**Kick-off: driverless pallet stacker**

Our customers run small warehouses and factories. They have one or two shifts of pallet moves and can't fill the driver's job. They want an autonomous pallet stacker forklift from our catalogue that a member of staff can take over on foot at any time. We plan 100 a year.

**The work**
- Load: 2,000 kg, centred 600 mm from the fork heel.
- Set pallets on rack beams 2,400 mm high. A full-load lift to the top takes 30 s at most.
- Travel at 1.7 m/s on level concrete, with short dock ramps of 5% and floor joints 20 mm wide.
- Work 8 hours on a charge, at an average draw of 700 W.

**What it must fit**
- Pallets 1,200 mm long and 800 or 1,000 mm wide, entered at the narrow end, with no boards across the bottom there. The 800 mm pallet is the tighter one: two openings 227 mm wide and 100 mm high, either side of a 145 mm centre block.
- Doors 1,200 mm wide and 2,500 mm high.
- Goods lifts that take a truck 2,400 mm long and 1,500 kg unladen.
- The 24 V docking charger that we already sell. Its sprung brushes stand 330 mm above the floor, on the truck's left as seen toward the fork tips.

**Safety and surroundings**
- ISO 3691-4 for driverless trucks, among people on foot.
- Indoors, dry and dusty, 5 to 40 °C.

**Money**
- Build cost of €32,000 at this volume, and no more than €40,000 for all dedicated tooling.

**Means**
We have a general machine, sheet-metal and assembly shop. Regular suppliers cover castings, forgings, extrusions, plastics moulding and forming, composites, printing, gears, springs, heat treatment, plating, paint, hydraulics, drives, batteries and electronics.

## Design

## What 2,000 kg asks of the truck

x runs toward the fork tips, from a zero near the heel. The load's centre is at x = 588, the drive wheel at −660 and the leg bogies at 718.

- **Legs:** the load puts 2,000 × 1,248/1,378 = 1,811 kg on the two bogies. With the truck's share, that is about 11 kN each.
- **Carriage:** the load hangs 724 mm ahead of the chains, and the carriage rollers are 305 mm apart. Each roller takes 19.6 × 724/305/2 = 23 kN.
- **Ramp:** 3,300 kg on 5%, with 2% rolling resistance, needs 2.27 kN, or 261 N m at a 230 mm wheel.

## Fitting the door, the lift and the pallet

| Choice | Taken | Rejected, and why |
|---|---|---|
| Balance | legs under the load | Counterweight: with the load 800 mm ahead of an axle and the truck's mass 700 mm behind it, 2,290 kg is needed just to balance. The limit is 1,500. |
| Legs | inside the forks | Outside a 1,000 mm pallet: 1,000 + 2 × (126 + 30) = 1,312 mm, too wide for the door |
| Mast | two stages, 1,342 mm each | One stage: its top roller alone would rise to 520 + 2,684 = 3,204 mm, so the rails can't pass the door |
| Rear support | drive wheel at one side, castor at the other | One central wheel: halfway along the wheelbase it leaves 95 mm to each side, against about 200 |
| Lift | two rams outside the rails | One central ram of 57 mm at the same pressure, in the walking driver's view of the forks |
| Battery | lithium iron phosphate, 270 Ah | Lead-acid, used to 80%: 5.2 kWh gives 7.4 h |

## Forks that swallow the legs

Each leg is a 126 × 55 mm bar. At the floor plate's edge it carries 11 kN × 0.80 m, which gives 139 MPa in S355. Two 85 mm rollers rock in a bogie in each leg, so each carries 5.5 kN. A roller dips 1.2 mm into a 20 mm joint, and the bogie halves that.

The fork is a bent 5 mm shell over two 20 mm bars, which deepen toward the heel. Folded pieces double the heel's sides. There 5.9 kN m gives about 120 MPa, and the bars are 450 HB plate, so that they spring back from three times the rated load. The heel is the tightest fit in the pallet: 91 mm high and 192 wide.

## Mast and lift

The rails are welded from flats. A roller's 23 kN on a line 18 mm long presses with about 1,110 MPa, so the flanges that carry most are 450 HB wear plate. Tracks are milled after welding, because welding pulls the rails. Bronze side pads on screws take up what scatter remains: each is set to 0.3 mm of play once the frames are together.

The forks rise twice as fast as the rams, so the rams push twice the load. With about 140 kg of carriage and forks and the inner mast, that is 43 kN on two 40 mm plungers, or 17 MPa from a 20 MPa power unit. At 8.3 l/min the forks rise at 110 mm/s. Each chain carries 10.5 kN, a fifth of its anchor's 53 kN.

## Driving, steering and taking over

| Axis | Needs | Has |
|---|---|---|
| Traction | 74 N m level, 261 on the ramp | 148 N m lasting, 450 peak |
| Parking brake on 5% | 186 N m | 23 × 22 = 506 N m |
| Steering, standing still | 0.7 × 13.7 kN × 75/√8 mm = 255 N m at the wheel's full rating | 200 N m rated, 400 peak |
| Lift | 43 kN | 50 kN |

The motor's 3,100 rpm through 22:1 gives 1.7 m/s. A servo turns the drive unit through a 20-tooth pinion and a 90-tooth ring gear. Its pilot and the bearing's dowels hold the gear centres.

A tiller suits someone on foot better than a pendant, since it shows where the truck will steer. It stands on the centreline and the wheel 205 mm beside it, so it steers by wire through a two-channel angle sensor. A gas spring raises the arm. Fully up or fully down applies the brake.

## Seeing people and racks

The navigation lidar scans about 2,255 mm up, above the closed mast, on a box carried by two posts. The computers go in that box, because battery and drive fill the body. Two safety scanners look through a slot in the bumper, whose rim carries a contact edge. No safety scanner covers the path ahead of the forks, and the tips carry only short-range sensors, so fork-first travel is held to 0.3 m/s.

A stop opens the contactor, removes torque from all three controllers and drops the brake, each on its own lead. A welded contactor therefore still leaves the truck stopped.

## Materials and processes at 100 a year

| Pieces | Material | Process | What it asks |
|---|---|---|---|
| Chassis, legs, carriage, ties | S355 | cut, weld, drill in a jig | flat plates; holes after welding |
| Loaded mast flanges, fork bars | wear steel 450 HB | cut, preheat, weld | bevels; tracks milled last |
| Posts, bumper guard, box floor and back | S235 | cut or saw, weld | one thickness per piece |
| Box covers, side panels, ducts | DC01 | laser, bend | bend reliefs |
| Pins, axles, sheaves | C45 | turn | round shapes |
| Steering gears | 42CrMo4 | hob, harden, grind bore | through bore |
| Hood, lid, trims | ABS | vacuum-form | draft, open backs |
| Tiller arm and yoke | aluminium A356 | sand-cast | even walls, one core each |
| Apron | cast iron | sand-cast | draft |
| Tiller grips; pivot dome, lidar cover | ASA; PA12 | print | layers along the grips' bars |

An injection mould for the hood could use up the tooling budget alone, so large covers are vacuum-formed and small ones printed. Steel frames and covers are powder-coated, which is enough indoors.

Drive unit, slewing bearing, rams, power unit, battery, chains, bearings, sensors and controllers are bought.

## Cables and hoses

From the body, power climbs one post and data the other. The drive unit's leads hang down its steering axis, so that they twist and don't drag. Two 5 mm cables run over a pulley to the carriage, with a spring that takes up chain stretch and plugs at the mast for quick replacement. One hose feeds a valve block between the rams, and steel pipes run out to them.

## Building and servicing

1. Weld and coat the frames, then fit wheels, steering and drive.
2. Join the mast stages, bolt the mast down, and lower the carriage in from above.
3. Add chains, hydraulics, controllers, battery and covers.
4. Fit bumper, tiller, posts and box. The battery lid swings in last, between the posts.

A 50 mm window in each outer rail reaches the lowest rollers' circlips. Three 2 mm shims over the castor come out one by one as the drive tyre wears.

## Check against the brief

- **2,000 kg at 600 mm:** met at rest, 139 MPa in the legs and 120 in the fork heels against S355's 335 at the legs' 55 mm thickness. Fatigue of the welds has still to be worked out, and the proof load tested.
- **2,400 mm beam:** met in height; missed with a full load, which must wait for the side supports below. Fork tops reach 2,770 mm, so the pallet's underside reaches 2,670.
- **Lift in 30 s:** met, 24 s at rated flow.
- **1.7 m/s:** met bumper first with the forks low; missed forks first, where it is held to 0.3 m/s.
- **5% ramp:** torque and brake met; grip not shown. The drive wheel bears about 6 kN, so the 2.27 kN pull needs a friction of 0.4, to be measured on dusty concrete; if the wheel slips, the castor must be sprung. A sharp crest takes 17 of the 22 mm under the lowered fork heels, and the legs' bend, 5 mm at the bogies, about 2 more. The chassis's own bend must be worked out, and the crossing tested.
- **20 mm joints:** met, a roller dips 1.2 mm, with 22 mm free under the fork heels.
- **8 hours:** met at 700 W by a new battery, 6.5 kWh/0.7 kW = 9.3 h, or 8.3 h if only 90% is used. Not shown for an aged one: 8 h take 86% of the capacity, so the supplier's ageing figures are needed, or a larger battery.
- **Pallets:** met in size, with 9 mm over the heel and 13.5 mm at the tighter side; driving in that closely is to be tested.
- **Door:** met, 1,034 × 2,275 mm.
- **Goods lift:** met, 2,155 mm and 1,300 kg.
- **Charger:** met, contacts at 330 mm on the left.
- **Takeover on foot:** met by the tiller.
- **ISO 3691-4, dust and 5 to 40 °C:** to be tested.
- **Build cost and tooling:** not costed; both totals are due before release. Formed and printed covers, cut plate and bought drives serve it.

**Weak spots**
- The legs stand close together. With full load at full height, the truck stands a side slope of only about 4.6%, an estimate still to be tested. Before release it needs wheeled side supports that swing out before a load goes up, roll with the truck to the rack, and fold in for the door. Their reach, the load on their wheels over an uneven floor, their drive, and the switches that keep a load down until they are out have still to be worked out. The model lacks these supports.
- The fork side has no scanner, which costs speed. That miss stays open: it needs a safety scanner that sees ahead of the forks, or the buyer must say whether routes laid out bumper first, with a turn just before each pallet or rack, will do. No answer is in yet.
- Above about 650 mm of fork lift, the inner mast shades part of the lidar's view. With the forks above 0.5 m, automatic travel is held to 0.3 m/s. Whether the rest of the view still places the truck at a rack has to be worked out and tried.

design.py (build123d, millimetres) builds the pieces and their assembly, and ends with product, the parts list, where each made piece names the folder of its shop programs. Its other words: bodies: what moves as one, the first standing still; joins: how the copies of a body hold; joints: a tree, each at 0 in the pose drawn; stops: copies that meet at the end of a range; loops: pins that close a linkage; couples: gears, screws, belts and cables; rolls: how it runs on the floor; springs: their two ends; cables: drawn only; order: each copy with the way it comes from, and how far; show: about six seconds of the product at work; along: threaded on before the wire is fixed; carries: the load of its use; yearly: how many are made in a year; spec: the ratings, loads, sizes and flows of such a product; drives: what moves each axis; tools: tool points with their payload; unit: two parts of one bought reducer or screw. Part 1 of 6:

FILE: design.py
"""Autonomous tiller pallet stacker, 2,000 kg. x runs toward the fork tips and z is up; the near side is -y."""
import math
from bisect import bisect
from functools import cache
from itertools import accumulate

from build123d import *


# ------------------------------------------------------------------ features
PLANES = {"x": Plane.YZ, "y": Plane.XZ, "z": Plane.XY}
WAYS = {"+x": (1, 0, 0), "-x": (-1, 0, 0), "+y": (0, 1, 0), "-y": (0, -1, 0), "+z": (0, 0, 1), "-z": (0, 0, -1)}
ADD, CUT, KEEP = Mode.ADD, Mode.SUBTRACT, Mode.INTERSECT


def sin(angle):
    return math.sin(math.radians(angle))


def cos(angle):
    return math.cos(math.radians(angle))


def tan(angle):
    return math.tan(math.radians(angle))


def spot(axis, level, u, v):
    """The point at that level of an axis; u and v are the other two coordinates, in the order x, y, z."""
    return {"x": (level, u, v), "y": (u, level, v), "z": (u, v, level)}[axis]


def polar(radius, angles, centre=(0, 0)):
    return [(centre[0] + radius * cos(a), centre[1] + radius * sin(a)) for a in angles]


def grid(us, vs):
    return [(u, v) for u in us for v in vs]


def both(size):
    return (-size, size)


def mirrored(corners, index=0):
    """Half an outline, and back along its mirror image in u (index 0) or v (index 1)."""
    return [*corners, *[tuple(-s if i == index else s for i, s in enumerate(c)) for c in corners[::-1] if c[index]]]


def outline(corners):
    """A face through corners (u, v), or (u, v, radius) where they are rounded."""
    points, runs, edges = [Vector(c[0], c[1]) for c in corners], [], []
    for i, (p, c) in enumerate(zip(points, corners)):
        if len(c) < 3 or not c[2]:
            runs.append([p])
            continue
        a, b = (points[i - 1] - p).normalized(), (points[(i + 1) % len(points)] - p).normalized()
        half = a.get_angle(b) / 2
        runs.append([p + a * (c[2] / tan(half)), p + (a + b).normalized() * (c[2] / sin(half) - c[2]), p + b * (c[2] / tan(half))])
    for run, following in zip(runs, runs[1:] + runs[:1]):
        if len(run) == 3:
            edges.append(Edge.make_three_point_arc(*run))
        if (following[0] - run[-1]).length > 1e-6:
            edges.append(Edge.make_line(run[-1], following[0]))
    return Face(Wire(edges))


def oblong(u0, u1, v0, v1, radius=0):
    return [(u0, v0, radius), (u1, v0, radius), (u1, v1, radius), (u0, v1, radius)]


def shifted(corners, by, closed=False):
    """A line of corners moved sideways, to its left; the radii follow."""
    points, out = [Vector(c[0], c[1]) for c in corners], []
    for i, (p, c) in enumerate(zip(points, corners)):
        a = p - points[i - 1] if i or closed else points[1] - p
        b = points[(i + 1) % len(points)] - p if i < len(points) - 1 or closed else a
        a, b = a.normalized(), b.normalized()
        q = p + Vector(-a.Y - b.Y, a.X + b.X) * (by / (1 + a.dot(b)))
        out.append((q.X, q.Y, c[2] - by * math.copysign(1, a.cross(b).Z) if len(c) > 2 and c[2] else 0))
    return out


def strip(corners, thickness):
    """The section of a bent sheet: one face runs through the corners, the metal lies to its left."""
    return [*corners, *shifted(corners, thickness)[::-1]]


def prism(axis, start, end, corners):
    face = PLANES[axis].location * (corners if isinstance(corners, Face) else outline(corners))
    return Solid.extrude(face.moved(Location(spot(axis, start, 0, 0))), spot(axis, end - start, 0, 0))


def pad(axis, start, end, corners, mode=ADD):
    """Extrudes an outline along an axis, from start to end."""
    add(prism(axis, start, end, corners), mode=mode)


def block(x0, x1, y0, y1, z0, z1, radius=0, mode=ADD):
    pad("z", z0, z1, oblong(min(x0, x1), max(x0, x1), min(y0, y1), max(y0, y1), radius), mode)


def rods(axis, start, end, d, spots=((0, 0),), mode=ADD):
    add([Solid.make_cylinder(d / 2, abs(end - start), Plane(spot(axis, min(start, end), *s), z_dir=WAYS["+" + axis])) for s in spots], mode=mode)


def holes(axis, start, end, d, spots=((0, 0),)):
    rods(axis, start, end, d, spots, CUT)


def turned(profile, mode=ADD, at=Location()):
    """Revolves a profile of (radius, z) about z."""
    add(at * Solid.revolve(Plane.XZ.location * outline(profile), 360, Axis.Z), mode=mode)


def bush(bore, outer, start, end, edge=0.0):
    """The profile of a plain ring, its outside edges broken."""
    r = outer / 2
    side = [(r - edge, start), (r, start + edge), (r, end - edge), (r - edge, end)] if edge else [(r, start), (r, end)]
    return [(bore / 2, start), *side, (bore / 2, end)]


def k_groove(x, way, thickness, depth, z0, z1):
    """Bevels both faces of an upright plate's edge, for a weld right through it; the plate runs that way along x."""
    for half in both(thickness / 2):
        pad("z", z0, z1, [(x, half - math.copysign(depth, half)), (x + way * depth, half), (x, half)], CUT)


EDGE_BREAK = 0.5  # ground off the cut edges of pieces that neither the tumbler nor the router can hold


def cut_edges(part, *ways):
    """The square edges round the outermost flat faces that look those ways, but for those of screw holes."""
    found, faces = [], part.faces()
    for way in (Vector(WAYS.get(w, w)).normalized() for w in ways):
        flats = faces.filter_by(GeomType.PLANE).filter_by(lambda f: f.normal_at().dot(way) > 0.9999).group_by(Axis((0, 0, 0), way), tol_digits=2)[-1]
        rims = [e for flat in flats for e in flat.edges() if not e.is_closed or e.radius > 3.5]
        found += [e for f in faces for e in f.edges() if e in rims and e not in found and abs(f.normal_at(e.position_at(0.5)).dot(way)) < 0.01]
    return ShapeList(found)


def outer_normal(facet, inside):
    """The way that a flat facet looks, away from a point inside."""
    a, b, c = (Vector(p) for p in facet[:3])
    normal = (b - a).cross(c - a).normalized()
    return normal * math.copysign(1, normal.dot(a - Vector(inside)))


def fold(facets, inside, thickness, radius, gap=0.2, butt=None, relief=0):
    """A folded sheet from the flat facets of its inner side. Each is bent from the first one that shares an edge with it. Free edges stand back by the gap, but not those at x = butt; bends end short by the relief."""
    facets = [[Vector(p) for p in f] for f in facets]
    normals, bends, flats = [], [], []
    for f in facets:
        n = sum(((a - f[0]).cross(b - f[0]) for a, b in zip(f[1:], f[2:])), Vector()).normalized()
        if n.dot(f[0] - Vector(inside)) < 0:
            f.reverse()
            n = -n
        normals.append(n)
    back = [[0 if f[i - 1].X == f[i].X == butt else gap for i in range(len(f))] for f in facets]
    for k, f in enumerate(facets[1:], 1):
        j, e, i = next((j, e, i) for j, g in enumerate(facets[:k]) for e in range(len(g)) for i in range(len(f)) if g[e - 1] == f[i] and g[e] == f[i - 1])
        back[j][e] = back[k][i] = radius * tan(normals[j].get_angle(normals[k]) / 2)
        bends.append((j, e, k, i))
    for f, n, setback in zip(facets, normals, back):
        ways = [n.cross(f[i] - f[i - 1]).normalized() for i in range(len(f))]
        flats.append([])
        for p, a, b, s, t in zip(f, ways, ways[1:] + ways[:1], setback, setback[1:] + setback[:1]):
            c = a.dot(b)
            flats[-1].append(p + a * ((s - c * t) / (1 - c * c)) + b * ((t - c * s) / (1 - c * c)))
    solids = [Solid.extrude(Face(Wire.make_polygon(f)), n * thickness) for f, n in zip(flats, normals)]
    for j, e, k, i in bends:
        start, way = flats[j][e - 1], (flats[j][e] - flats[j][e - 1]).normalized()
        low, high = max(0, (flats[k][i] - start).dot(way)), min((flats[j][e] - start).dot(way), (flats[k][i - 1] - start).dot(way))
        a, b, out = start + way * (low + relief), start + way * (high - relief), normals[j] * thickness
        solids.append(Solid.revolve(Face(Wire.make_polygon([a, b, b + out, a + out])), normals[j].get_angle(normals[k]), Axis(a - normals[j] * radius, way)))
    add(solids[0].fuse(*solids[1:], tol=1e-5).clean())


def smooth(rows, s):
    """The row at s, on curves that pass through the given rows and never overshoot them."""
    k = min(max(bisect([r[0] for r in rows], s) - 1, 0), len(rows) - 2)
    rates = [[(v - u) / (b[0] - a[0]) for u, v in zip(a, b)] for a, b in zip(rows, rows[1:])]
    slopes = [rates[0], *([2 * p * q / (p + q) if p * q > 0 else 0 for p, q in zip(a, b)] for a, b in zip(rates, rates[1:])), rates[-1]]
    h = rows[k + 1][0] - rows[k][0]
    t = (s - rows[k][0]) / h
    return [(1 + 2 * t) * (1 - t) ** 2 * a + t * (1 - t) ** 2 * h * p + t * t * (3 - 2 * t) * b + t * t * (t - 1) * h * q for a, b, p, q in zip(rows[k], rows[k + 1], slopes[k], slopes[k + 1])]


def steps(start, end, count):
    return [start + (end - start) * i / count for i in range(count + 1)]


def flowing(corners):
    """Points along a line of corners (u, v, blend), each with its left-hand normal: four to each straight, and four to each blend."""
    points, out = [Vector(c[0], c[1]) for c in corners], []
    last = points[0]
    for i, (before, p) in enumerate(zip(points, points[1:]), 1):
        way = (p - before).normalized()
        a = p - way * corners[i][2] if i < len(points) - 1 else p
        out += [(last + (a - last) * t, way) for t in steps(0, 1, 4)[:-1]]
        if i == len(points) - 1:
            out.append((p, way))
        else:
            last = p + (points[i + 1] - p).normalized() * corners[i][2]
            out += [(a * (1 - t) ** 2 + p * (2 * t * (1 - t)) + last * t * t, ((p - a) * (1 - t) + (last - p) * t).normalized()) for t in steps(0, 1, 4)[:-1]]
    return [(p, Vector(-way.Y, way.X)) for p, way in out]


def draped(axis, stations, line, wall, behind):
    """The solid under a formed skin, wall below its surface. line(s) gives the skin's corners at station s, the solid lying to their left; behind closes each section."""
    def sunk(s):
        slopes = [(p, left, (b[0] - a[0]).dot(left)) for a, (p, left), b in zip(*(flowing(line(s + ds)) for ds in (-0.5, 0, 0.5)))]
        return [(s - wall * slope / math.hypot(1, slope), *tuple(p + left * (wall / math.hypot(1, slope)))[:2]) for p, left, slope in slopes]

    wires = []
    for s in stations:
        points = [Vector(spot(axis, *smooth(track, s))) for track in zip(*(sunk(s + ds) for ds in steps(-wall - 1, wall + 1, 6)))]
        rest = [points[-1], *[Vector(spot(axis, s, *c)) for c in behind], points[0]]
        curves = [Edge.make_spline(points[i:i + 5], parameters=[0, 1, 2, 3, 4]) for i in range(0, len(points) - 1, 4)]
        wires.append(Wire([*curves, *[Edge.make_line(a, b) for a, b in zip(rest, rest[1:])]]))
    return Solid.make_loft(wires)


def recessed(body, recess, radius):
    """The body with a recess sunk into it, and the rim rounded."""
    sunk, skin = body - recess, body.shells()[0]
    rim = [e for e in sunk.edges() if recess.distance_to(e.position_at(0.5)) < 0.01 and skin.distance_to(e.position_at(0.5)) < 0.01]
    return sunk.fillet(radius, rim)


def oval(z, x0, x1, half, fullness, draft=0.0):
    """A level section from x0 to x1 and half wide to each side: fullness 2 is an ellipse, 6 nearly square. It leans in from y = 0 by the draft."""
    edges, lean = [], min(tan(draft) * half, 0.3 * (x1 - x0))
    for side in (1, -1):
        rise = [abs(sin(a)) ** (2 / fullness) if 0 < a < 180 else 0 for a in steps(0, 180, 400)]
        fine = [Vector((x0 + x1) / 2 + ((x1 - x0) / 2 - lean * r) * math.copysign(abs(cos(a)) ** (2 / fullness), cos(a)), side * half * r, z) for a, r in zip(steps(0, 180, 400), rise)]
        run = [0, *accumulate((b - a).length for a, b in zip(fine, fine[1:]))]
        found = [(bisect(run, s) - 1, s) for s in steps(0, run[-1], 16)[1:-1]]
        points = [fine[0], *(fine[i] + (fine[i + 1] - fine[i]) * ((s - run[i]) / (run[i + 1] - run[i])) for i, s in found), fine[-1]]
        ways = [Vector(-lean, way * side * half, 0).normalized() * (run[-1] / 16) for way in (1, -1)]
        edges.append(Edge.make_spline(points, ways, parameters=list(range(17)), scale=False))
    return Wire(edges)


def sculpted(rows, count=24, draft=0.0):
    """A smooth upright solid through rows (z, x0, x1, half width, fullness), taken at even steps along its skin."""
    run = [0, *accumulate(math.hypot(b[0] - a[0], max(abs(v - u) for u, v in zip(a[1:4], b[1:4]))) for a, b in zip(rows, rows[1:]))]
    table = [(s, *r) for s, r in zip(run, rows)]
    return Solid.make_loft([oval(*smooth(table, s)[1:], draft) for s in steps(0, run[-1], count)])


def tapered(axis, levels, ruled=True):
    """A loft through outlines, each given as (level, corners)."""
    return Solid.make_loft([(PLANES[axis].location * outline(c)).moved(Location(spot(axis, s, 0, 0))).outer_wire() for s, c in levels], ruled)


def gear(module, teeth, backlash):
    """The face of a 20 degree involute gear, with a tooth on +x."""
    pitch = module * teeth / 2
    base, root, tip = pitch * cos(20), pitch - 1.25 * module, pitch + module
    roll = lambda r: math.sqrt(max(r / base, 1) ** 2 - 1) - math.acos(min(base / r, 1))
    half = lambda r: math.degrees((math.pi * module - 2 * backlash) / (4 * pitch) + roll(pitch) - roll(r))
    edges = []
    for a in steps(0, 360, teeth)[:-1]:
        rise, fall = ([Vector(r * cos(a + side * half(r)), r * sin(a + side * half(r))) for r in steps(root, tip, 5)] for side in (-1, 1))
        following = Vector(*polar(root, [a + 360 / teeth - half(root)])[0])
        edges += [Edge.make_spline(rise), Edge.make_line(rise[-1], fall[-1]), Edge.make_spline(fall[::-1]), Edge.make_line(fall[0], following)]
    return Face(Wire(edges))


def facing(way, *point):
    """A place whose z points that way; if that is level, its y is up."""
    x, y, z = WAYS[way]
    return Location(Plane(point, x_dir=(1, 0, 0) if z else (-y, x, 0), z_dir=WAYS[way]))


def seats(way, level, spots):
    """Places on a face at that level, their z pointing that way."""
    return [facing(way, *spot(way[1], level, *s)) for s in spots]


def outward(level, spots):
    """The same places on the near and on the far side."""
    return seats("-y", -level, spots) + seats("+y", level, spots)


def inward(level, spots):
    return seats("+y", -level, spots) + seats("-y", level, spots)


def pair(y, x=0, z=0):
    return [Pos(x, -y, z), Pos(x, y, z)]


def turned_pair(x, y=0, z=0):
    """The far piece as drawn, and the near one turned round about z."""
    return [Pos(x, -y, z) * Rot(0, 0, 180), Pos(x, y, z)]


def upended_pair(x, height):
    """The far piece as drawn, and the near one turned over about x."""
    return [Pos(x, 0, height) * Rot(180, 0, 0), Pos(x, 0, 0)]


def threads(d, axis, start, end, spots, pitch=None, male=False):
    return [{"male": male, "d": d, "pitch": pitch or PITCH[d], "from": spot(axis, start, *s), "to": spot(axis, end, *s)} for s in spots]


# ------------------------------------------------------------------ standard parts
PITCH = {3: 0.5, 4: 0.7, 5: 0.8, 6: 1, 8: 1.25, 10: 1.5, 12: 1.75, 16: 2}
CLEAR = {3: 3.4, 4: 4.5, 5: 5.5, 6: 6.6, 8: 9, 10: 11, 12: 13.5, 16: 17.5}
CAP_HEAD = {3: (5.5, 2.5), 4: (7, 3), 5: (8.5, 4), 6: (10, 5), 8: (13, 6), 10: (16, 8), 12: (18, 10), 16: (24, 14)}  # head, key
BUTTON_HEAD = {4: (7.6, 2.5), 5: (9.5, 3), 6: (10.5, 4), 8: (14, 5), 10: (17.5, 6)}
CIRCLIP = {20: (19, 1.2, 4, 2.6, 4, 3.6), 25: (23.9, 1.2, 4.4, 3, 4, 4.2), 30: (28.6, 1.5, 5, 3.5, 4.5, 4.8), 35: (33, 1.5, 5.6, 3.9, 5, 5.2)}  # DIN 471: groove, thickness, lug height, back, lug width, gap


def hexagon(flats):
    return polar(flats / 2 / cos(30), range(0, 360, 60))


@cache
def make_screw(standard, d, length):
    r = d / 2
    head, key = {"ISO4762": CAP_HEAD, "ISO7380": BUTTON_HEAD, "ISO10642": {5: (11.2, 3)}}[standard][d]
    top = {"ISO4762": d, "ISO7380": 0.55 * d, "ISO10642": 0}[standard]
    crown = {"ISO4762": [(r, 0), (head / 2, 0), (head / 2, 0.9 * d), (head / 2 - 0.1 * d, d)],
             "ISO7380": [(r, 0), (head / 2, 0), (head / 2, 0.15 * top), (0.4 * head, 0.65 * top), (0.24 * head, top)],
             "ISO10642": [(r, r - head / 2), (head / 2, 0)]}[standard]
    with BuildPart() as screw:
        turned([(0, -length), (r - 0.5, -length), (r, 0.5 - length), *crown, (0, top)])
        pad("z", top - 0.4 * d, top, hexagon(key), CUT)
    return screw.part


def make_set_screw(d, length):
    with BuildPart() as screw:
        turned([(0, -length), (d / 2 - 0.5, -length), (d / 2, 0.5 - length), (d / 2, 0), (0, 0)])
        pad("z", -0.6 * d, 0, hexagon(d / 2), CUT)
    return screw.part


@cache
def make_ring(bore, outer, height):
    """A washer, spacer or pad; without a bore, a dowel."""
    with BuildPart() as ring:
        turned(bush(bore, outer, 0, height, 0 if bore else 0.5))
    return ring.part


@cache
def make_nut(d, flats, height):
    with BuildPart() as nut:
        pad("z", 0, height, hexagon(flats))
        holes("z", 0, height, d)
    return nut.part


GLAND_THREAD, GLAND_H, GLAND_PITCH = (20, 1.5, 9), 27, 3.5  # M20 x 1.5 to EN 62444


def make_cable_gland():
    """Its insert grips two cables; z is 0 under its hexagon."""
    with BuildPart() as gland:
        turned([(0, -GLAND_THREAD[2]), (GLAND_THREAD[0] / 2, -GLAND_THREAD[2]), (GLAND_THREAD[0] / 2, 0), (12, 0), (12, GLAND_H, 4), (0, GLAND_H)])
        for z0, z1 in ((0, 5), (9, 20)):
            pad("z", z0, z1, hexagon(25))
        holes("z", -GLAND_THREAD[2], GLAND_H, 5, grid([0], both(GLAND_PITCH)))
    return gland.part


def make_coupler():
    """Takes an M12 plug (IEC 61076-2-101) at each end; z is 0 under its hexagon."""
    with BuildPart() as coupler:
        turned([(0, -26), (7.5, -26), (7.5, -12), (8, -12), (8, 0), (7.5, 0), (7.5, 18), (0, 18)])
        pad("z", 0, 5, hexagon(19))
    return coupler.part


@cache
def make_circlip(d):
    groove, thickness, lug, back, wide, gap = CIRCLIP[d]
    inner, across, hanging = groove / 2, (gap + wide) / 2, (Align.CENTER, Align.MAX)
    with BuildPart() as clip:
        with BuildSketch() as flat:
            with Locations((0, 0.2 * back)):
                Circle(inner + 0.8 * back)
            with Locations(*grid(both(across), [-0.6 * inner])):
                Rectangle(wide, inner + lug, align=hanging)
            Circle(inner + lug, mode=KEEP)
            Circle(inner, mode=CUT)
            Rectangle(gap, inner + 2 * lug, align=hanging, mode=CUT)
            fillet(flat.vertices(), 0.15 * back)
            with Locations(*grid(both(across), [-math.sqrt((inner + lug - 2) ** 2 - across ** 2)])):
                Circle(1, mode=CUT)  # for the pliers
        extrude(amount=thickness)
    return clip.part


@cache
def make_race(bore, outer, width, outside, inset=0.0):
    """One ring of a rolling bearing; the rolling elements go with the outer ring."""
    split_r = bore / 2 + 0.16 * (outer - bore)
    with BuildPart() as race:
        if outside:
            turned([(split_r + 0.02, inset), (outer / 2 - 0.5, inset), (outer / 2, inset + 0.5), (outer / 2, width - inset - 0.5), (outer / 2 - 0.5, width - inset), (split_r + 0.02, width - inset),
                    (split_r + 0.02, 0.7 * width), (split_r - 1, 0.6 * width), (split_r - 1, 0.4 * width), (split_r + 0.02, 0.3 * width)])
        else:
            turned([(bore / 2, 0), (split_r, 0), (split_r, 0.3 * width), (split_r - 1.02, 0.4 * width), (split_r - 1.02, 0.6 * width), (split_r, 0.7 * width), (split_r, width), (bore / 2, width)])
    return race.part


# ------------------------------------------------------------------ sizes: forks and carriage
HEEL, FORK_L, FORK_W, FORK_H, FORK_TOP, FORK_Y = -12, 1150, 182, 55, 86, 190
FORK_T, FORK_BEND, FORK_BAR, TIP_L, TIP_T, TIP_EDGE, HEEL_L = 5, 6, 20, 122, 36, 10, 226
FORK_END, FORK_LOW = HEEL + FORK_L - TIP_L, FORK_TOP - FORK_H
CARRIAGE_T, CARRIAGE_Y, CARRIAGE_TOP = 40, 390, 352
CARRIAGE_X = HEEL - CARRIAGE_T
CHEEK_Y, CHEEK_T, CARRIAGE_ROLLERS = 248, 15, (215, 520)
CAMERA_Z, EYE_Z, WIRE_X, PULL_Z = 225, 300, -110, (260, 300)
CAMERA_SCREWS = grid(both(66), [CAMERA_Z])
HEEL_LOW, BAR_TOP, BAR_BEVEL = 22, FORK_TOP - FORK_T - FORK_BEND, 8  # the bars deepen toward the heel, where 1,000 kg a fork pulls on the weld with 120 MPa
HEEL_ROOT = FORK_TOP - FORK_T + 1  # above it the shell and the heel pieces on both its sides share one 45 degree groove
TIP_SENSOR, TIP_SENSOR_Z, TIP_LIP, TIP_LEAD = (18, 70), 66, 8, (FORK_Y - 74, BAR_TOP + 3)
TIP_SCREW_X, SPLITTER_Z = TIP_L - TIP_LIP - TIP_SENSOR[1] / 2, 150
SPLITTER_SCREWS = grid(both(14), [SPLITTER_Z])

# ------------------------------------------------------------------ sizes: mast
STROKE, MAST_TOP, MAST_FOOT, INNER_FOOT = 1342, 1921, 103, 107
GROOVE, WEB_T, OUTER_T, INNER_T = 74, 10, 20, 15  # each H section is welded from three flats
OUTER_X, INNER_X = -139, -115  # the middles of the roller tracks
OUTER_WEB, INNER_WEB, OUTER_Y, INNER_Y = 334, 291, (300, 376), (265, 326)
INNER_WEB_T, K_BEVEL = 15, 6.5  # the inner webs are welded through: a carriage roller's 23 kN gives 122 MPa at the ground toes
INNER_FACE = INNER_WEB + INNER_WEB_T
OUTER_BACK, OUTER_FRONT = OUTER_X - GROOVE / 2 - OUTER_T, OUTER_X + GROOVE / 2 + OUTER_T
INNER_BACK = INNER_X - GROOVE / 2 - INNER_T
TRACK_CUT, TRACK_LAND = 1, 3  # the tracks are milled to 76 +0.2 after welding, up to a land beside the web
GUIDE = (35, 75.5, 20)  # guide roller: bore, tread, width
TOP_ROLLER_Z, LOW_ROLLER_Z, INNER_CUT, OUTER_CUT, CLAMP_Y = 1882, 145, 188, 1835, 379
STUB_SHOULDER, STUB_L, STUB_FIT, STUB_BEVEL = 3, 26.5, 0.04, 4
PAD_D, PAD_T, PAD_SEAT, PAD_SCREW = 28, 10, 10, 12  # each greased side pad rests on a self-locking screw (nylon patch), which lets it back flush with its stub and takes up 3 of wear
PAD_PLAY = 0.3  # set by that screw once the welded frames are together
PAD_OUT = INNER_WEB - CHEEK_Y - CHEEK_T - STUB_L - PAD_PLAY
OVERRUN, STOP_SLEEVE, STOP_OFFSET = 5, (12.5, 20, 10), 22  # the carriage's upper rollers meet a bolted stop this far past full lift
CARRIAGE_STOP = (INNER_X + STOP_OFFSET, CARRIAGE_ROLLERS[1] + STROKE + OVERRUN + math.sqrt(((GUIDE[1] + STOP_SLEEVE[1]) / 2) ** 2 - STOP_OFFSET ** 2))
TIE_T, TIE_H, TIE_Y, TOP_TIE_Z, MID_TIE_Z = 40, 60, 348, 1740, 730
TIE_X = OUTER_BACK - TIE_T / 2
TIE_BOLTS, FOOT_BOLTS = grid(both(328), (MID_TIE_Z - 14, MID_TIE_Z + 14)), grid((-150, -110), both(FORK_Y))
ROLLER_BLOCK_T, ROLLER_BLOCK_TOP = 20, 172
WINDOW_AT, WINDOW_D, WINDOW_COVER = (OUTER_X, LOW_ROLLER_Z), 50, (62, 4)  # lets pliers reach the lower rollers' circlips; its plug lies flush with the side pad's track
WINDOW_SCREWS = grid(both(23), both(23))
YOKE_Z, YOKE_BACK, YOKE_IN, YOKE_EDGE = (1872, 1912), -285, -231, 7
YOKE_RIB_T, YOKE_RIB_BEVEL, YOKE_RIB_Z = 25, 10, (1790, 1848)  # a rib under the yoke takes the 2.9 kN m between rams and sheaves; its depth in the middle and at the sheaves
RAM_Y, RAM_D, ROD_D, RAM_FOOT, RAM_TOP, RAM_FLOOR, SEAT_T = 372, 52, 40, 282, 1832, 330, 20
RAM_SPIGOT, RAM_PORT = 27, 16.66  # M27 x 1.5 round a G3/8 port to ISO 1179
ROD_TOP = YOKE_Z[1] + 2  # the yoke rests on the rods' shoulders with play, so that they take no side load
CLAMP_Z, CLAMP_H, CLAMP_PITCH = 1811, 36, 20
CLAMP_X = OUTER_FRONT - OUTER_T / 2
CHAIN_Y, CHAIN_R, SHEAVE_Z, SHEAVE_W, LUG_T, LUG_GAP = 230, 40, 1878, 32, 15, 40
SHEAVE_X, CHAIN_X, LUG_Y = TIE_X + CHAIN_R, TIE_X + 2 * CHAIN_R, CHAIN_Y - LUG_GAP / 2 - LUG_T
SHEAVE_BEARING, NEEDLE_TRACK, THRUST_D, SHEAVE_PLAY, PULLEY_W, ROD_HOLE = (25, 42, 30), 30, 54, 0.2, 18, 20.5
PULLEY_Y, BLANKING_SCREWS = LUG_Y - 2.2 - PULLEY_W / 2, grid(both(308), [1752])
PULLEY_R, KEEPER_GAP, KEEPER_T, KEEPER_SCREWS = 44, 2, 2, grid((-266, -244), [PULLEY_Y])
STEM_D, STEM_BORE, STEM_HEAD, STEM_SOCKET, STEM_TRAVEL = 20, 13.5, (32, 18), 14, (-15, 35)  # the cables' tensioner rises as the chains stretch and wear
TENSION_SPRING = {"wire": 2, "outer": 28, "active_coils": 9, "free_length": 110, "fitted_length": 70}  # 40 N on the two cables, 25 to 75 over the travel
TIE_LOW = TOP_TIE_Z - TIE_H / 2
STEM_SEAT = TIE_LOW - TENSION_SPRING["fitted_length"]
GLAND_PLATE_Z, COUPLER_TAB, COUPLERS = (264, 274), (OUTER_Y[0] + 2, 4), grid([TIE_X], (1560, 1528))  # the flexing cables' grip on the carriage, and their plugs on the mast
CLIP_Y, CLIP_Z, GUARD_CLIP_Z = 338, (952, 1211, 1472), (994, 1120)
GUARD_SCREWS, GRILLE_SCREWS, HOSE_TAB_Z, HOSE_TAB_Y, HOSE_TAB_PITCH = grid([352], (1030, 1058, 1086)), grid([320], (838, 880)), (218, 618), 360, 22
ENCODER_SCREWS, LIMIT_SCREWS, HOSE_AT = grid([-130], both(52)), grid([TIE_X], both(26)), (TIE_X, 0)

# ------------------------------------------------------------------ sizes: chassis
BODY_Y, PANEL_T, WALL_T, PANEL_X, PANEL_Z = 400, 3, 10, (-575, -153), (40, 881)
WALL_Y = BODY_Y - PANEL_T - WALL_T
PANEL_SCREWS, POST_X = [(-465, 112), (-195, 72)], -538
POST_BOLTS, DUCT_HOLE = grid([POST_X], (731, 830)), [(POST_X, 780)]
LEG_W, LEG_Z, LEG_END, FLOOR_Z = 126, (23, 78), 890, 88
BULKHEAD_X, REAR_X, REAR_T, BAY_Y = -500, OUTER_BACK - TIE_T, 12, 366
BOGIE_X, BOGIE_Z, BOGIE_PIN, BOGIE_T, BOGIE_Y, ROLLER_PITCH = 718, 46, 18, 10, 33, 104
ROLLER_D, ROLLER_W, ROLLER_BEARING, AXLE_END, SPRING_PIN_Y = 85, 60, (20, 47, 14), 16, 53
ROLLER_SPACER = (20.1, 28, BOGIE_Y - ROLLER_W / 2 - 0.1)  # between each inner ring and its bogie plate
CASTOR_H, CASTOR_W, SHIM_T, SHIMS = 160, 80, 2, 3  # the shims level the castor with the drive wheel, and come out one by one as its tyre wears
DECK_Z, RIB_Y, SHELF_Z, SHELF_T = (320, 332), -80, CASTOR_H + SHIMS * SHIM_T, 12
DRIVE_AT, CASTOR_AT, CASTOR_D, CASTOR_TRAIL = (-660, 205), (-650, -262), 115, 32
CASTOR_PLATE, CASTOR_HOLES = oblong(*both(70), *both(87.5), 12), grid(both(52.5), both(70))  # top plate to EN 12532
PUMP_AT, PUMP_BOLTS = (-600, -225), grid((-266, -184), [465])
BATTERY_X, BATTERY = -369, (212, 624, 627)  # 2PzS tray size
BATTERY_BOLTS = grid([BATTERY_X], both(330))
CHARGE_AT, CHARGE_BASE, CHARGE_NECK, CHARGE_SCREWS = (-425, 330), (62, 45), 36, grid(both(50), [0])  # on the far side, where the truck runs in along a charger's sprung collector
BATTERY_GUIDE, BATTERY_PLAY = (14, 20, 80), 1  # eight guides lead it down onto its screw holes
PLATE_SCREWS, LID_SCREWS = grid((-125, 345), (615, 845)), grid([REAR_X - REAR_T / 2], both(60))
VALVE_Z, VALVE_SCREWS = 190, grid(both(18), [215])
ROOF_SCREWS, ROOF_TAB_Z, WELL_SCREW, CAP_AT = grid([-622], both(326)), (913, 921), (-812, -130), (-832, 160)
TRIM_SCREWS = grid([-638], (198, 753))
BATTERY_HOLE, HOSE_HOLE, HARNESS_HOLE, MAST_HOLE = (-200, 790), (-18, 52), (345, 130), (364, 260)  # ways through the bulkheads
DECK_WINDOW, DECK_HOLE, EDGE_LEAD = (-575, -514, -68, -6), (-532, 335), (-770, 60)  # ways through the deck and the bumper's rim

# ------------------------------------------------------------------ sizes: drive and steering
WHEEL_D, WHEEL_W, WHEEL_BOLTS = 230, 75, polar(42, range(90, 450, 72), (0, 115))
HEAD_Z, GEAR_W, MODULE, RING_TEETH, PINION_TEETH, PINION_ANGLE = (233, 263), 20, 3, 90, 20, -70
SLEW, SLEW_Z = (160, 295), (285, 320)
SLEW_SCREWS, MOTOR_BOLTS = polar(135, [PINION_ANGLE + 22.5 + 45 * k for k in range(8)]), polar(92, (25, 155, 205, 245, 295, 335))
PINION_AT = polar(MODULE * (RING_TEETH + PINION_TEETH) / 2, [PINION_ANGLE], DRIVE_AT)[0]
RING_BORE, PINION_BORE, PINION_W, KEYWAY, BACKLASH = SLEW[0], 25, 36, (8, 15.8), 0.2  # keyway to DIN 6885
STEER_PILOT, DOWEL, SLEW_DOWELS = (50, 8), (12, 24), polar(135, (PINION_ANGLE - 90, PINION_ANGLE + 90))  # pilot and dowels hold the gears' centres to 0.1
DOWEL_SEAT_D = DOWEL[0] - 0.04  # press fit
STEER_SCREWS = polar(48, (45, 135, 225, 315))
HELICAL, BEVEL, PLANETARY, LAYSHAFT_Y = 4, 5.5, 50, 72
MOTOR_D, MOTOR_TOP, TERMINAL_Z, BRAKE_H, BRAKE_SCREWS = 150, 560, 540, 65, polar(66, (90, 210, 330))
LEAD_ARM_Z, LEAD_ARM_T, LEAD_ARM_HOLE, LEAD_ARM_SCREWS = 866, 4, 38, grid((-632, -612), [846])  # holds the motor's leads on the steering axis
BRAKE_TOP = MOTOR_TOP + BRAKE_H
SPEED_BORE, SPEED_FLAT, SPEED_H, SPEED_HUB, SPEED_SCREWS = 12, 5, 18, 27, polar(36, (90, 270))  # the safety encoder on the motor's free end
ENCODER_TEETH, ENCODER_ANGLE, ENCODER_Z, ENCODER_BRACKET_T = 18, -42, 241, 4  # the safety encoder that the ring gear turns
ENCODER_AT = polar(MODULE * (RING_TEETH + ENCODER_TEETH) / 2, [ENCODER_ANGLE], DRIVE_AT)[0]
ENCODER_PILOT, ENCODER_SHAFT, ENCODER_L, FLANGE_SCREWS = (36, 10), (10, 30), 46, polar(24, (60, 180, 300))  # a 58 mm clamping flange
ENCODER_HUB, ENCODER_GEAR_Z, CROSS_PIN_Z = (24, 11), (24, 40), 17.5
BRACKET_SCREWS = grid((ENCODER_AT[1] - 42, ENCODER_AT[1] + 42), [ENCODER_Z - 26])

# ------------------------------------------------------------------ sizes: tiller
SWIVEL_X, PIVOT, TILT, HUB_R, HUB_Y = -802, (-818, 400), 75, 45, 50
DISC_R, DISC_Z, SWIVEL_BEARING, BARREL_Z, SENSOR_BORE = 79, (335, 347), (30, 55, 13), (262, 332), 25
BARREL_SCREWS, SENSOR_SCREWS, DOME_SCREWS = polar(47, (45, 135, 225, 315)), polar(32, (90, 270)), grid([-764], both(22))
CLEVIS_Y, CLEVIS_T, TILT_STOP, TILT_PIN_D = 51.5, 10, (27, -20), 12  # the stop pin's radius and angle
BRAKE_SWITCH = (30, 255)  # radius and angle; one in each cheek faces a window in the hub with the arm fully up and fully down
PIVOT_BUSH, PIVOT_PIN_D, DIMPLE = (16, 18, 16, 24, 1), 15.96, (5.2, 6.5)  # bore, outside, length, flange and its thickness; a set screw in each cheek holds the pin by a dimple
SPRING_LOW, SPRING_HIGH = (PIVOT[0] - 13, PIVOT[1] - 25), (-845, 586)
STOP_R, STOP_PIN_D = 72, 16
LOCK = 80  # the steel stop comes before the hood's cheeks; steered by wire, the wheel then stands at its full 90 degrees
STOP_SEAT_D = STOP_PIN_D - 0.05  # press fit
SPRING_L = math.dist(SPRING_LOW, SPRING_HIGH)

# ------------------------------------------------------------------ sizes: bumper
BUMPER_Z, GUARD_Z, GUARD_T, RIM_T, EDGE_T = (66, 78), (105, 195), 3, 4, 20
GUARD_POSTS = grid([-907], both(110)) + grid([-873], both(320))
GUARD_HOLES = grid([-694], both(419)) + grid([-899], both(246))
GUARD_WALL_Y, GUARD_WALL_T, GUARD_WALL_X = 409, 12, (-748, -653, -634)  # a wall under each wing carries a foot's weight past the scanner
GUARD_WALL_SCREWS = grid((GUARD_WALL_X[0] + 12, GUARD_WALL_X[2] - 11), both(GUARD_WALL_Y))
APRON_SCREWS = grid([-891], both(70)) + grid([-863], both(280))
SCANNER_AT, SCANNER_PAD = (-838, 422), 10
SCANNER_SCREWS = polar(26, (0, 180))


def bow(apex, radius, angle, y, corner, end):
    """A plan that is bowed across the nose, with a rounded corner at y, running back to end on each side."""
    x = apex - radius * (1 / cos(angle) - 1)
    return [(end[0], end[1]), (x + y * tan(angle), y, corner), (x, 0, radius), (x + y * tan(angle), -y, corner), (end[0], -end[1])]


APRON_PLAN = bow(-900, 1350, 13, BODY_Y, 90, (-766, BODY_Y))
GUARD_PLAN = bow(-953, 1600, 13.6, 507, 100, (-627, 410))
BUMPER_PLAN = bow(-993, 1576, 14.6, 501, 106, (-632, 462))
BUMPER_SIDE = (Vector(*BUMPER_PLAN[-1]) - Vector(*BUMPER_PLAN[-2][:2])).normalized()
EDGE_Y = BUMPER_PLAN[-1][1] + (EDGE_LEAD[0] - BUMPER_PLAN[-1][0]) * BUMPER_SIDE.Y / BUMPER_SIDE.X - RIM_T  # where the safety edge's lead passes the rim


# ------------------------------------------------------------------ chassis
def make_support_leg():
    half, window = LEG_W / 2, ROLLER_PITCH / 2 + ROLLER_D / 2 + 7
    with BuildPart() as leg:
        pad("z", *LEG_Z, mirrored([(BULKHEAD_X + WALL_T, half), (LEG_END - 50, half, 40), (LEG_END, 30, 20)], 1))
        block(BOGIE_X - window, BOGIE_X + window, -BOGIE_Y - BOGIE_T - 1.5, BOGIE_Y + BOGIE_T + 1.5, *LEG_Z, 3, CUT)
        holes("y", -half, half, BOGIE_PIN, [(BOGIE_X, BOGIE_Z)])
        holes("z", *LEG_Z, 5, [(BOGIE_X, SPRING_PIN_Y)])
        holes("z", *LEG_Z, 16, [(x, 0) for x, y in FOOT_BOLTS if y > 0])
    return leg.part


def make_floor_plate():
    with BuildPart() as floor:
        pad("z", LEG_Z[1], FLOOR_Z, mirrored([(BULKHEAD_X + WALL_T, WALL_Y), (-178, WALL_Y), (-166, OUTER_Y[1]), (OUTER_FRONT, OUTER_Y[1], 8)], 1))
        holes("z", 0, FLOOR_Z, CLEAR[16], FOOT_BOLTS)
        holes("z", 0, FLOOR_Z, 10, BATTERY_BOLTS)
        block(HOSE_AT[0] - 20, HOSE_AT[0] + 13, -13, 13, 0, FLOOR_Z, 12, CUT)
    return floor.part


def make_foot_block():
    with BuildPart() as foot:
        block(-50, 50, 0, OUTER_Y[1] - FORK_Y - LEG_W / 2, -40, 0)
    return foot.part


def make_battery_guide():
    """x runs away from the battery."""
    wide, thick, high = BATTERY_GUIDE
    with BuildPart() as guide:
        pad("y", *both(thick / 2), [(0, 0), (wide, 0), (wide, high), (wide - 4, high), (0, high - 40)])
    return guide.part


def make_front_bulkhead():
    ear = DECK_TOP - LID_WALL
    with BuildPart() as bulkhead:
        pad("x", 0, WALL_T, mirrored([(WALL_Y, LEG_Z[0]), (WALL_Y, 860), (300, 860), (290, ear, 5), (220, ear, 5), (210, 860)]))
        holes("x", 0, WALL_T, CLEAR[10], PUMP_BOLTS)
        holes("x", 0, WALL_T, 6, PLATE_SCREWS + BRACKET_SCREWS)
        holes("x", 0, WALL_T, 60, [BATTERY_HOLE])
        holes("x", 0, WALL_T, 28, [HOSE_HOLE, HARNESS_HOLE])
    return bulkhead.part


def make_rear_bulkhead():
    top = TROUGH_Z - LID_WALL
    with BuildPart() as bulkhead:
        pad("x", -REAR_T, 0, mirrored([(WALL_Y, FLOOR_Z), (WALL_Y, 800), (200, 800), (180, top, 5)]))
        holes("x", -REAR_T, 0, CLEAR[12], TIE_BOLTS)
        holes("x", -REAR_T, 0, 6, VALVE_SCREWS)
        holes("x", -REAR_T, 0, 30, [MAST_HOLE])
        holes("z", top - 18, top, 5, [(x - REAR_X, y) for x, y in LID_SCREWS])
    return bulkhead.part


def make_side_wall():
    with BuildPart() as wall:
        pad("y", -WALL_T / 2, WALL_T / 2, oblong(-564, -178, 45, 852, 5))
        holes("y", -WALL_T, WALL_T, 6, PANEL_SCREWS)
        holes("y", -WALL_T, WALL_T, 10, POST_BOLTS)
        holes("y", -WALL_T, WALL_T, 8, around(CHARGE_AT, CHARGE_SCREWS))
        holes("y", -WALL_T, WALL_T, CHARGE_NECK + 1, [CHARGE_AT])
        holes("y", -WALL_T, WALL_T, 30, DUCT_HOLE)
    return wall.part


def make_bay_wall():
    with BuildPart() as wall:
        pad("y", -WALL_T / 2, WALL_T / 2, [(BULKHEAD_X, 45), (BULKHEAD_X, 900), (-590, 900), (-595, ROOF_TAB_Z[0]), (-642, ROOF_TAB_Z[0], 5), (-690, 740, 200), (-735, 520, 200), (-752, DECK_Z[1]),
                                           (-752, BUMPER_Z[1]), (BUMPER_PLAN[0][0], BUMPER_Z[1]), (BUMPER_PLAN[0][0], 45)])
        holes("y", -WALL_T, WALL_T, 6, TRIM_SCREWS + LEAD_ARM_SCREWS)
        holes("y", -WALL_T, WALL_T, 30, DUCT_HOLE)
    return wall.part


def around(centre, spots, angle=0):
    return [(centre[0] + x * cos(angle) - y * sin(angle), centre[1] + x * sin(angle) + y * cos(angle)) for x, y in spots]


def make_drive_deck(pilot=STEER_PILOT[0]):
    with BuildPart() as deck:
        pad("z", *DECK_Z, [(BULKHEAD_X, BAY_Y), (-770, BAY_Y, 40), (-822, 300, 60), (-852, 185, 60), (-862, 0, 200), (-845, -152, 20), (-775, -152, 20), (-740, RIB_Y, 20), (BULKHEAD_X, RIB_Y)])
        holes("z", *DECK_Z, 240, [DRIVE_AT])
        holes("z", *DECK_Z, 10, around(DRIVE_AT, SLEW_SCREWS))
        holes("z", *DECK_Z, DOWEL_SEAT_D, around(DRIVE_AT, SLEW_DOWELS))
        holes("z", *DECK_Z, pilot, [PINION_AT])
        holes("z", *DECK_Z, 6, [*around(PINION_AT, STEER_SCREWS, PINION_ANGLE), WELL_SCREW, CAP_AT])
        holes("z", *DECK_Z, 74.4, [(SWIVEL_X, 0)])
        holes("z", *DECK_Z, 34, [DECK_HOLE])
        block(*DECK_WINDOW, *DECK_Z, 8, CUT)
        holes("z", *DECK_Z, 8, around((SWIVEL_X, 0), BARREL_SCREWS))
        holes("z", *DECK_Z, STOP_SEAT_D, [(SWIVEL_X + STOP_R, 0)])
    return deck.part


def make_deck_rib():
    with BuildPart() as rib:
        pad("y", 0, WALL_T, [(BULKHEAD_X, SHELF_Z - 10), (BULKHEAD_X, DECK_Z[0]), (-735, DECK_Z[0]), (-735, SHELF_Z - 10, 10)])
        pad("y", 0, WALL_T, oblong(-690, -550, 210, 280, 20), CUT)
    return rib.part


def make_castor_shelf():
    with BuildPart() as shelf:
        block(-730, BULKHEAD_X, -BAY_Y, RIB_Y, 0, SHELF_T)
        holes("z", 0, SHELF_T, 10, around(CASTOR_AT, CASTOR_HOLES))
    return shelf.part


def make_castor_shim():
    with BuildPart() as shim:
        pad("z", 0, SHIM_T, CASTOR_PLATE)
        holes("z", 0, SHIM_T, CLEAR[10], CASTOR_HOLES)
    return shim.part


def make_lead_arm():
    (x, y), top, knee = DRIVE_AT, LEAD_ARM_Z + LEAD_ARM_T, BAY_Y - 30
    front, back, eye = LEAD_ARM_SCREWS[0][0] - 10, LEAD_ARM_SCREWS[1][0] + 10, LEAD_ARM_HOLE / 2 + 11
    with BuildPart() as arm:
        pad("x", front, back, strip([(BAY_Y, LEAD_ARM_SCREWS[0][1] - 10), (BAY_Y, top, 2 * LEAD_ARM_T), (knee, top)], LEAD_ARM_T))
        pad("z", LEAD_ARM_Z, top, [(back, knee), (front, knee), (x - eye, y + eye, 20), (x - eye, y - eye, 20), (x + eye, y - eye, 20), (x + eye, y + eye, 20)])
        holes("z", LEAD_ARM_Z, top, LEAD_ARM_HOLE, [DRIVE_AT])
        holes("y", knee, BAY_Y, CLEAR[6], LEAD_ARM_SCREWS)
    return arm.part


def make_roof_tab():
    with BuildPart() as tab:
        block(-11, 11, -20, BAY_Y + WALL_T - ROOF_SCREWS[1][1], *ROOF_TAB_Z, 4)
        holes("z", *ROOF_TAB_Z, 6)
    return tab.part

def make_bumper_plate():
    end = BUMPER_PLAN[0][0]
    with BuildPart() as plate:
        pad("z", *BUMPER_Z, [*BUMPER_PLAN, (end, -BAY_Y), (-815, -BAY_Y, 80), (-815, BAY_Y, 80), (end, BAY_Y)])
        holes("z", *BUMPER_Z, CLEAR[8], GUARD_POSTS + APRON_SCREWS)
        holes("z", *BUMPER_Z, CLEAR[6], GUARD_WALL_SCREWS)
    return plate.part


def make_bumper_rim(broken=True):
    with BuildPart() as rim:
        pad("z", BUMPER_Z[1] - 30, BUMPER_Z[1] - 5, strip(shifted(BUMPER_PLAN, -RIM_T), RIM_T))
        add(Solid.make_cylinder(4, 20, Plane((EDGE_LEAD[0], EDGE_Y, EDGE_LEAD[1]), z_dir=(-BUMPER_SIDE.Y, BUMPER_SIDE.X, 0)).offset(-10)), mode=CUT)
        if broken:
            chamfer(cut_edges(rim.part, "+z", "-z"), EDGE_BREAK)
    return rim.part


def make_safety_edge():
    with BuildPart() as edge:
        pad("z", BUMPER_Z[1] - 30, BUMPER_Z[1] - 11, strip(shifted(BUMPER_PLAN, -RIM_T - EDGE_T), EDGE_T))
        fillet(edge.faces().sort_by(Axis.Z)[-1].edges().filter_by(lambda e: e.length > EDGE_T + 0.1), 5)
        pad("z", BUMPER_Z[1] - 13, BUMPER_Z[1], strip(shifted(BUMPER_PLAN, -RIM_T - 9), 2), CUT)  # between its foot and its chamber
        block(BUMPER_PLAN[0][0] - 14, BULKHEAD_X, -600, 600, 0, BUMPER_Z[1], mode=CUT)
    return edge.part


def make_guard_band(broken=True):
    with BuildPart() as band:
        pad("z", *GUARD_Z, strip(GUARD_PLAN, GUARD_T))
        if broken:
            chamfer(cut_edges(band.part, "+z", "-z"), EDGE_BREAK)
    return band.part


def make_guard_top():
    outer, inner = shifted(GUARD_PLAN, GUARD_T), shifted([(GUARD_PLAN[0][0], BODY_Y), *APRON_PLAN[1:-1], (GUARD_PLAN[0][0], -BODY_Y)], -2)
    with BuildPart() as top:
        pad("z", GUARD_Z[1] - GUARD_T, GUARD_Z[1], [*outer, *inner[::-1]])
        holes("z", *GUARD_Z, 16, grid([-916], both(175)))
        holes("z", *GUARD_Z, 5, GUARD_HOLES)
    return top.part


def make_scanner_pad():
    with BuildPart() as plate:
        block(-33, 33, -14, 14, -SCANNER_PAD, 0, 6)
        holes("z", -SCANNER_PAD, 0, 4, SCANNER_SCREWS)
    return plate.part


GUARD_POST_L = GUARD_Z[1] - GUARD_T - BUMPER_Z[1]


def make_guard_post():
    with BuildPart() as post:
        rods("z", 0, GUARD_POST_L, 16)
        holes("z", 0, 24, 8)
    return post.part


def make_guard_wall():
    """Its toe reaches on under the band's end."""
    (front, back, toe), foot, step = GUARD_WALL_X, BUMPER_Z[1], GUARD_Z[0] - 1
    with BuildPart() as wall:
        pad("y", *both(GUARD_WALL_T / 2), [(front, foot), (toe, foot), (toe, step), (back, step), (back, foot + GUARD_POST_L), (front, foot + GUARD_POST_L)])
        holes("z", foot, foot + 20, 6, [(x, 0) for x, y in GUARD_WALL_SCREWS if y > 0])
    return wall.part


SCANNER_TOP = GUARD_Z[1] - GUARD_T - SCANNER_PAD


def make_safety_scanner():
    """Hangs head down; its window looks through the bumper's slot."""
    with BuildPart() as scanner:
        turned([(0, 0), (32, 0), (32, GUARD_Z[0] + 2 - SCANNER_TOP, 2), (22, GUARD_Z[0] + 2 - SCANNER_TOP), (17.5, BUMPER_Z[1] + 3 - SCANNER_TOP), (0, BUMPER_Z[1] + 3 - SCANNER_TOP)])
        holes("z", -12, 0, CLEAR[4], SCANNER_SCREWS)
        holes("z", -90, -12, 8, SCANNER_SCREWS)
    return scanner.part


def make_side_panel(side):
    x, y, low, top = PANEL_X[0] + PANEL_T, side * (BODY_Y - PANEL_T), *PANEL_Z
    flange = side * (BAY_Y + WALL_T + 1)
    with BuildPart() as panel:
        fold([[(x, y, low), (PANEL_X[1], y, low), (PANEL_X[1], y, top), (x, y, top)], [(x, y, low), (x, y, top), (x, flange, top), (x, flange, low)]], (-300, 0, 400), PANEL_T, 4, 0)
        holes("y", y - 5, y + 5, CLEAR[6], PANEL_SCREWS)
        holes("y", y - 5, y + 5, CLEAR[10], POST_BOLTS)
        holes("y", y - 5, y + 5, 30, DUCT_HOLE)
        for u in (-248, -189):  # slots in the seam with the cap
            pad("y", y - 5, y + 5, oblong(u - 10, u + 10, top - 3, top + 3), CUT)
        if side > 0:
            add(Pos(CHARGE_AT[0], y, CHARGE_AT[1]) * prism("y", -5, 5, oblong(*both(CHARGE_BASE[0] + 2), *both(CHARGE_BASE[1] + 2), 8)), mode=CUT)
    return panel.part


def make_side_cap(side):
    x0, x1, y, inner = PANEL_X[0] + 8, PANEL_X[1], side * (BODY_Y - 2 * PANEL_T), side * 370
    front, back = (x0, y, 928), (x1, y, 897)
    with BuildPart() as cap:
        fold([[(x0, y, 855), (x1, y, 855), back, front], [front, back, (x1, inner, back[2]), (x0, inner, front[2])]], (-300, 0, 400), PANEL_T, 6, 0)
        add(Pos(*back) * Rot(0, math.degrees(math.atan2(front[2] - back[2], x1 - x0)), 0) * prism("y", -40, 40, oblong(-48, 20, -8, 20)), mode=CUT)  # clears the mast
    return cap.part


# ------------------------------------------------------------------ load rollers and castor
def make_bogie_plate():
    drop = ROLLER_D / 2 - BOGIE_Z
    with BuildPart() as plate:
        pad("y", -BOGIE_T / 2, BOGIE_T / 2, mirrored([(ROLLER_PITCH / 2 + 20, drop - 19, 18), (ROLLER_PITCH / 2 + 20, drop + 19, 18), (0, 27, 60)]))
        holes("y", -BOGIE_T, BOGIE_T, BOGIE_PIN + 0.05)
        holes("y", -BOGIE_T, BOGIE_T, AXLE_END, grid(both(ROLLER_PITCH / 2), [drop]))
    return plate.part


def bogie_pin_profile():
    return bush(0, BOGIE_PIN - 0.04, *both(LEG_W / 2), 1)


def make_bogie_pin():
    with BuildPart() as pin:
        turned(bogie_pin_profile())
        holes("y", -BOGIE_PIN, BOGIE_PIN, 5, [(0, SPRING_PIN_Y)])
    return pin.part


def axle_profile():
    seat, end = ROLLER_W / 2 - ROLLER_BEARING[2], BOGIE_Y + BOGIE_T
    r = AXLE_END / 2 + 0.02
    return mirrored([(0, -end), (r - 0.6, -end), (r, 0.6 - end), (r, -BOGIE_Y), (9.5, -BOGIE_Y), (10, 0.5 - BOGIE_Y), (10, -seat), (12.5, -seat)], 1)


def make_roller_axle():
    with BuildPart() as axle:
        turned(axle_profile())
    return axle.part


def make_load_roller():
    outer, width = ROLLER_BEARING[1] - 0.02, ROLLER_BEARING[2]
    with BuildPart() as roller:
        turned(mirrored([(21, width - ROLLER_W / 2), (outer / 2, width - ROLLER_W / 2), (outer / 2, -ROLLER_W / 2), (ROLLER_D / 2, -ROLLER_W / 2, 3)], 1))
    return roller.part


def make_castor_plate():
    with BuildPart() as plate:
        pad("z", CASTOR_H - 8, CASTOR_H, CASTOR_PLATE)
        holes("z", 0, CASTOR_H, CLEAR[10], CASTOR_HOLES)
        turned([(0, 130), (26, 130), (26, 136), (20, 136), (20, 142), (50, 142), (50, CASTOR_H - 8), (0, CASTOR_H - 8)])
    return plate.part


def make_castor_fork():
    axle, gap = (CASTOR_TRAIL, CASTOR_D / 2), CASTOR_W / 2 + 1.5
    with BuildPart() as fork:
        rods("z", 124, 141.95, 112)
        turned([(0, 129.95), (26.05, 129.95), (26.05, 136.05), (20.05, 136.05), (20.05, 142), (0, 142)], CUT)
        for y in (-gap - 6, gap):
            pad("y", y, y + 6, [(-28, 126), (28, 126), (axle[0] + 22, axle[1] - 16, 15), (axle[0] - 10, axle[1] - 16, 15)])
        rods("y", *both(gap + 9), 20, [axle])
    return fork.part


def make_castor_wheel():
    with BuildPart() as wheel:
        turned(mirrored([(10.03, -CASTOR_W / 2 - 1.3), (18, -CASTOR_W / 2 - 1.3), (18, -CASTOR_W / 2), (CASTOR_D / 2, -CASTOR_W / 2, 5)], 1))
    return wheel.part


# ------------------------------------------------------------------ drive and steering
AXLE = (0, WHEEL_D / 2)


def gearing(room=0.0):
    """The input pinion, the layshaft with its helical wheel and bevel pinion, and the output shaft with its crown wheel, as pitch bodies; room makes their cavity."""
    pinion, low, high = LAYSHAFT_Y / (1 + HELICAL) - 0.2, HEAD_Z[0] + 5 - room, HEAD_Z[1] - 5 + room
    shaft = lambda profile, at: at * Solid.revolve(Plane.XZ.location * outline(profile), 360, Axis.Z)
    return [shaft([(0, low), (pinion + room, low), (pinion + room, high), (11 + room, high), (11 + room, high + 6), (16 + room, high + 6), (16 + room, 300), (0, 300)], Pos()),
            shaft([(0, 160 - room), (12 + room, 160 - room), (12 + room, low), (HELICAL * pinion + room, low), (HELICAL * pinion + room, high), (0, high)], Pos(0, LAYSHAFT_Y, 0)),
            shaft([(0, 14), (25, 14), (25, 26), (55, 26), (55, 41), (20 + room, 41), (20 + room, 85 - room), (12 * BEVEL + room, 85 - room), (12 * BEVEL + room, 99 + room), (0, 99 + room)], facing("+y", 0, 0, AXLE[1]))]


def make_gearbox_housing():
    with BuildPart() as housing:
        rods("z", *HEAD_Z, 208)
        rods("z", *HEAD_Z, 128, [(0, LAYSHAFT_Y)])
        rods("z", HEAD_Z[1], SLEW_Z[0] + 10, SLEW[0] - 0.05)
        block(-36, 36, 44, 108, AXLE[1], HEAD_Z[0], 12)
        rods("y", 43, 110, 150, [AXLE])
        add(gearing(0.05), mode=CUT)
        block(-8, 8, 0, LAYSHAFT_Y, HEAD_Z[0] + 6, HEAD_Z[1] - 6, mode=CUT)  # where the helical pair meshes
        block(-6, 6, 86, 96, 150, 185, mode=CUT)  # where the bevel pair meshes
        holes("z", *HEAD_Z, 10, MOTOR_BOLTS)
    return housing.part


def make_gearbox_input():
    with BuildPart() as pinion:
        add(gearing()[0])
        holes("z", 272, 300, 20)
    return pinion.part


def make_gearbox_layshaft():
    with BuildPart() as layshaft:
        add(gearing()[1])
    return layshaft.part


def make_gearbox_output():
    with BuildPart() as output:
        add(gearing()[2])
        holes("y", 26, 41, 10, WHEEL_BOLTS)
    return output.part
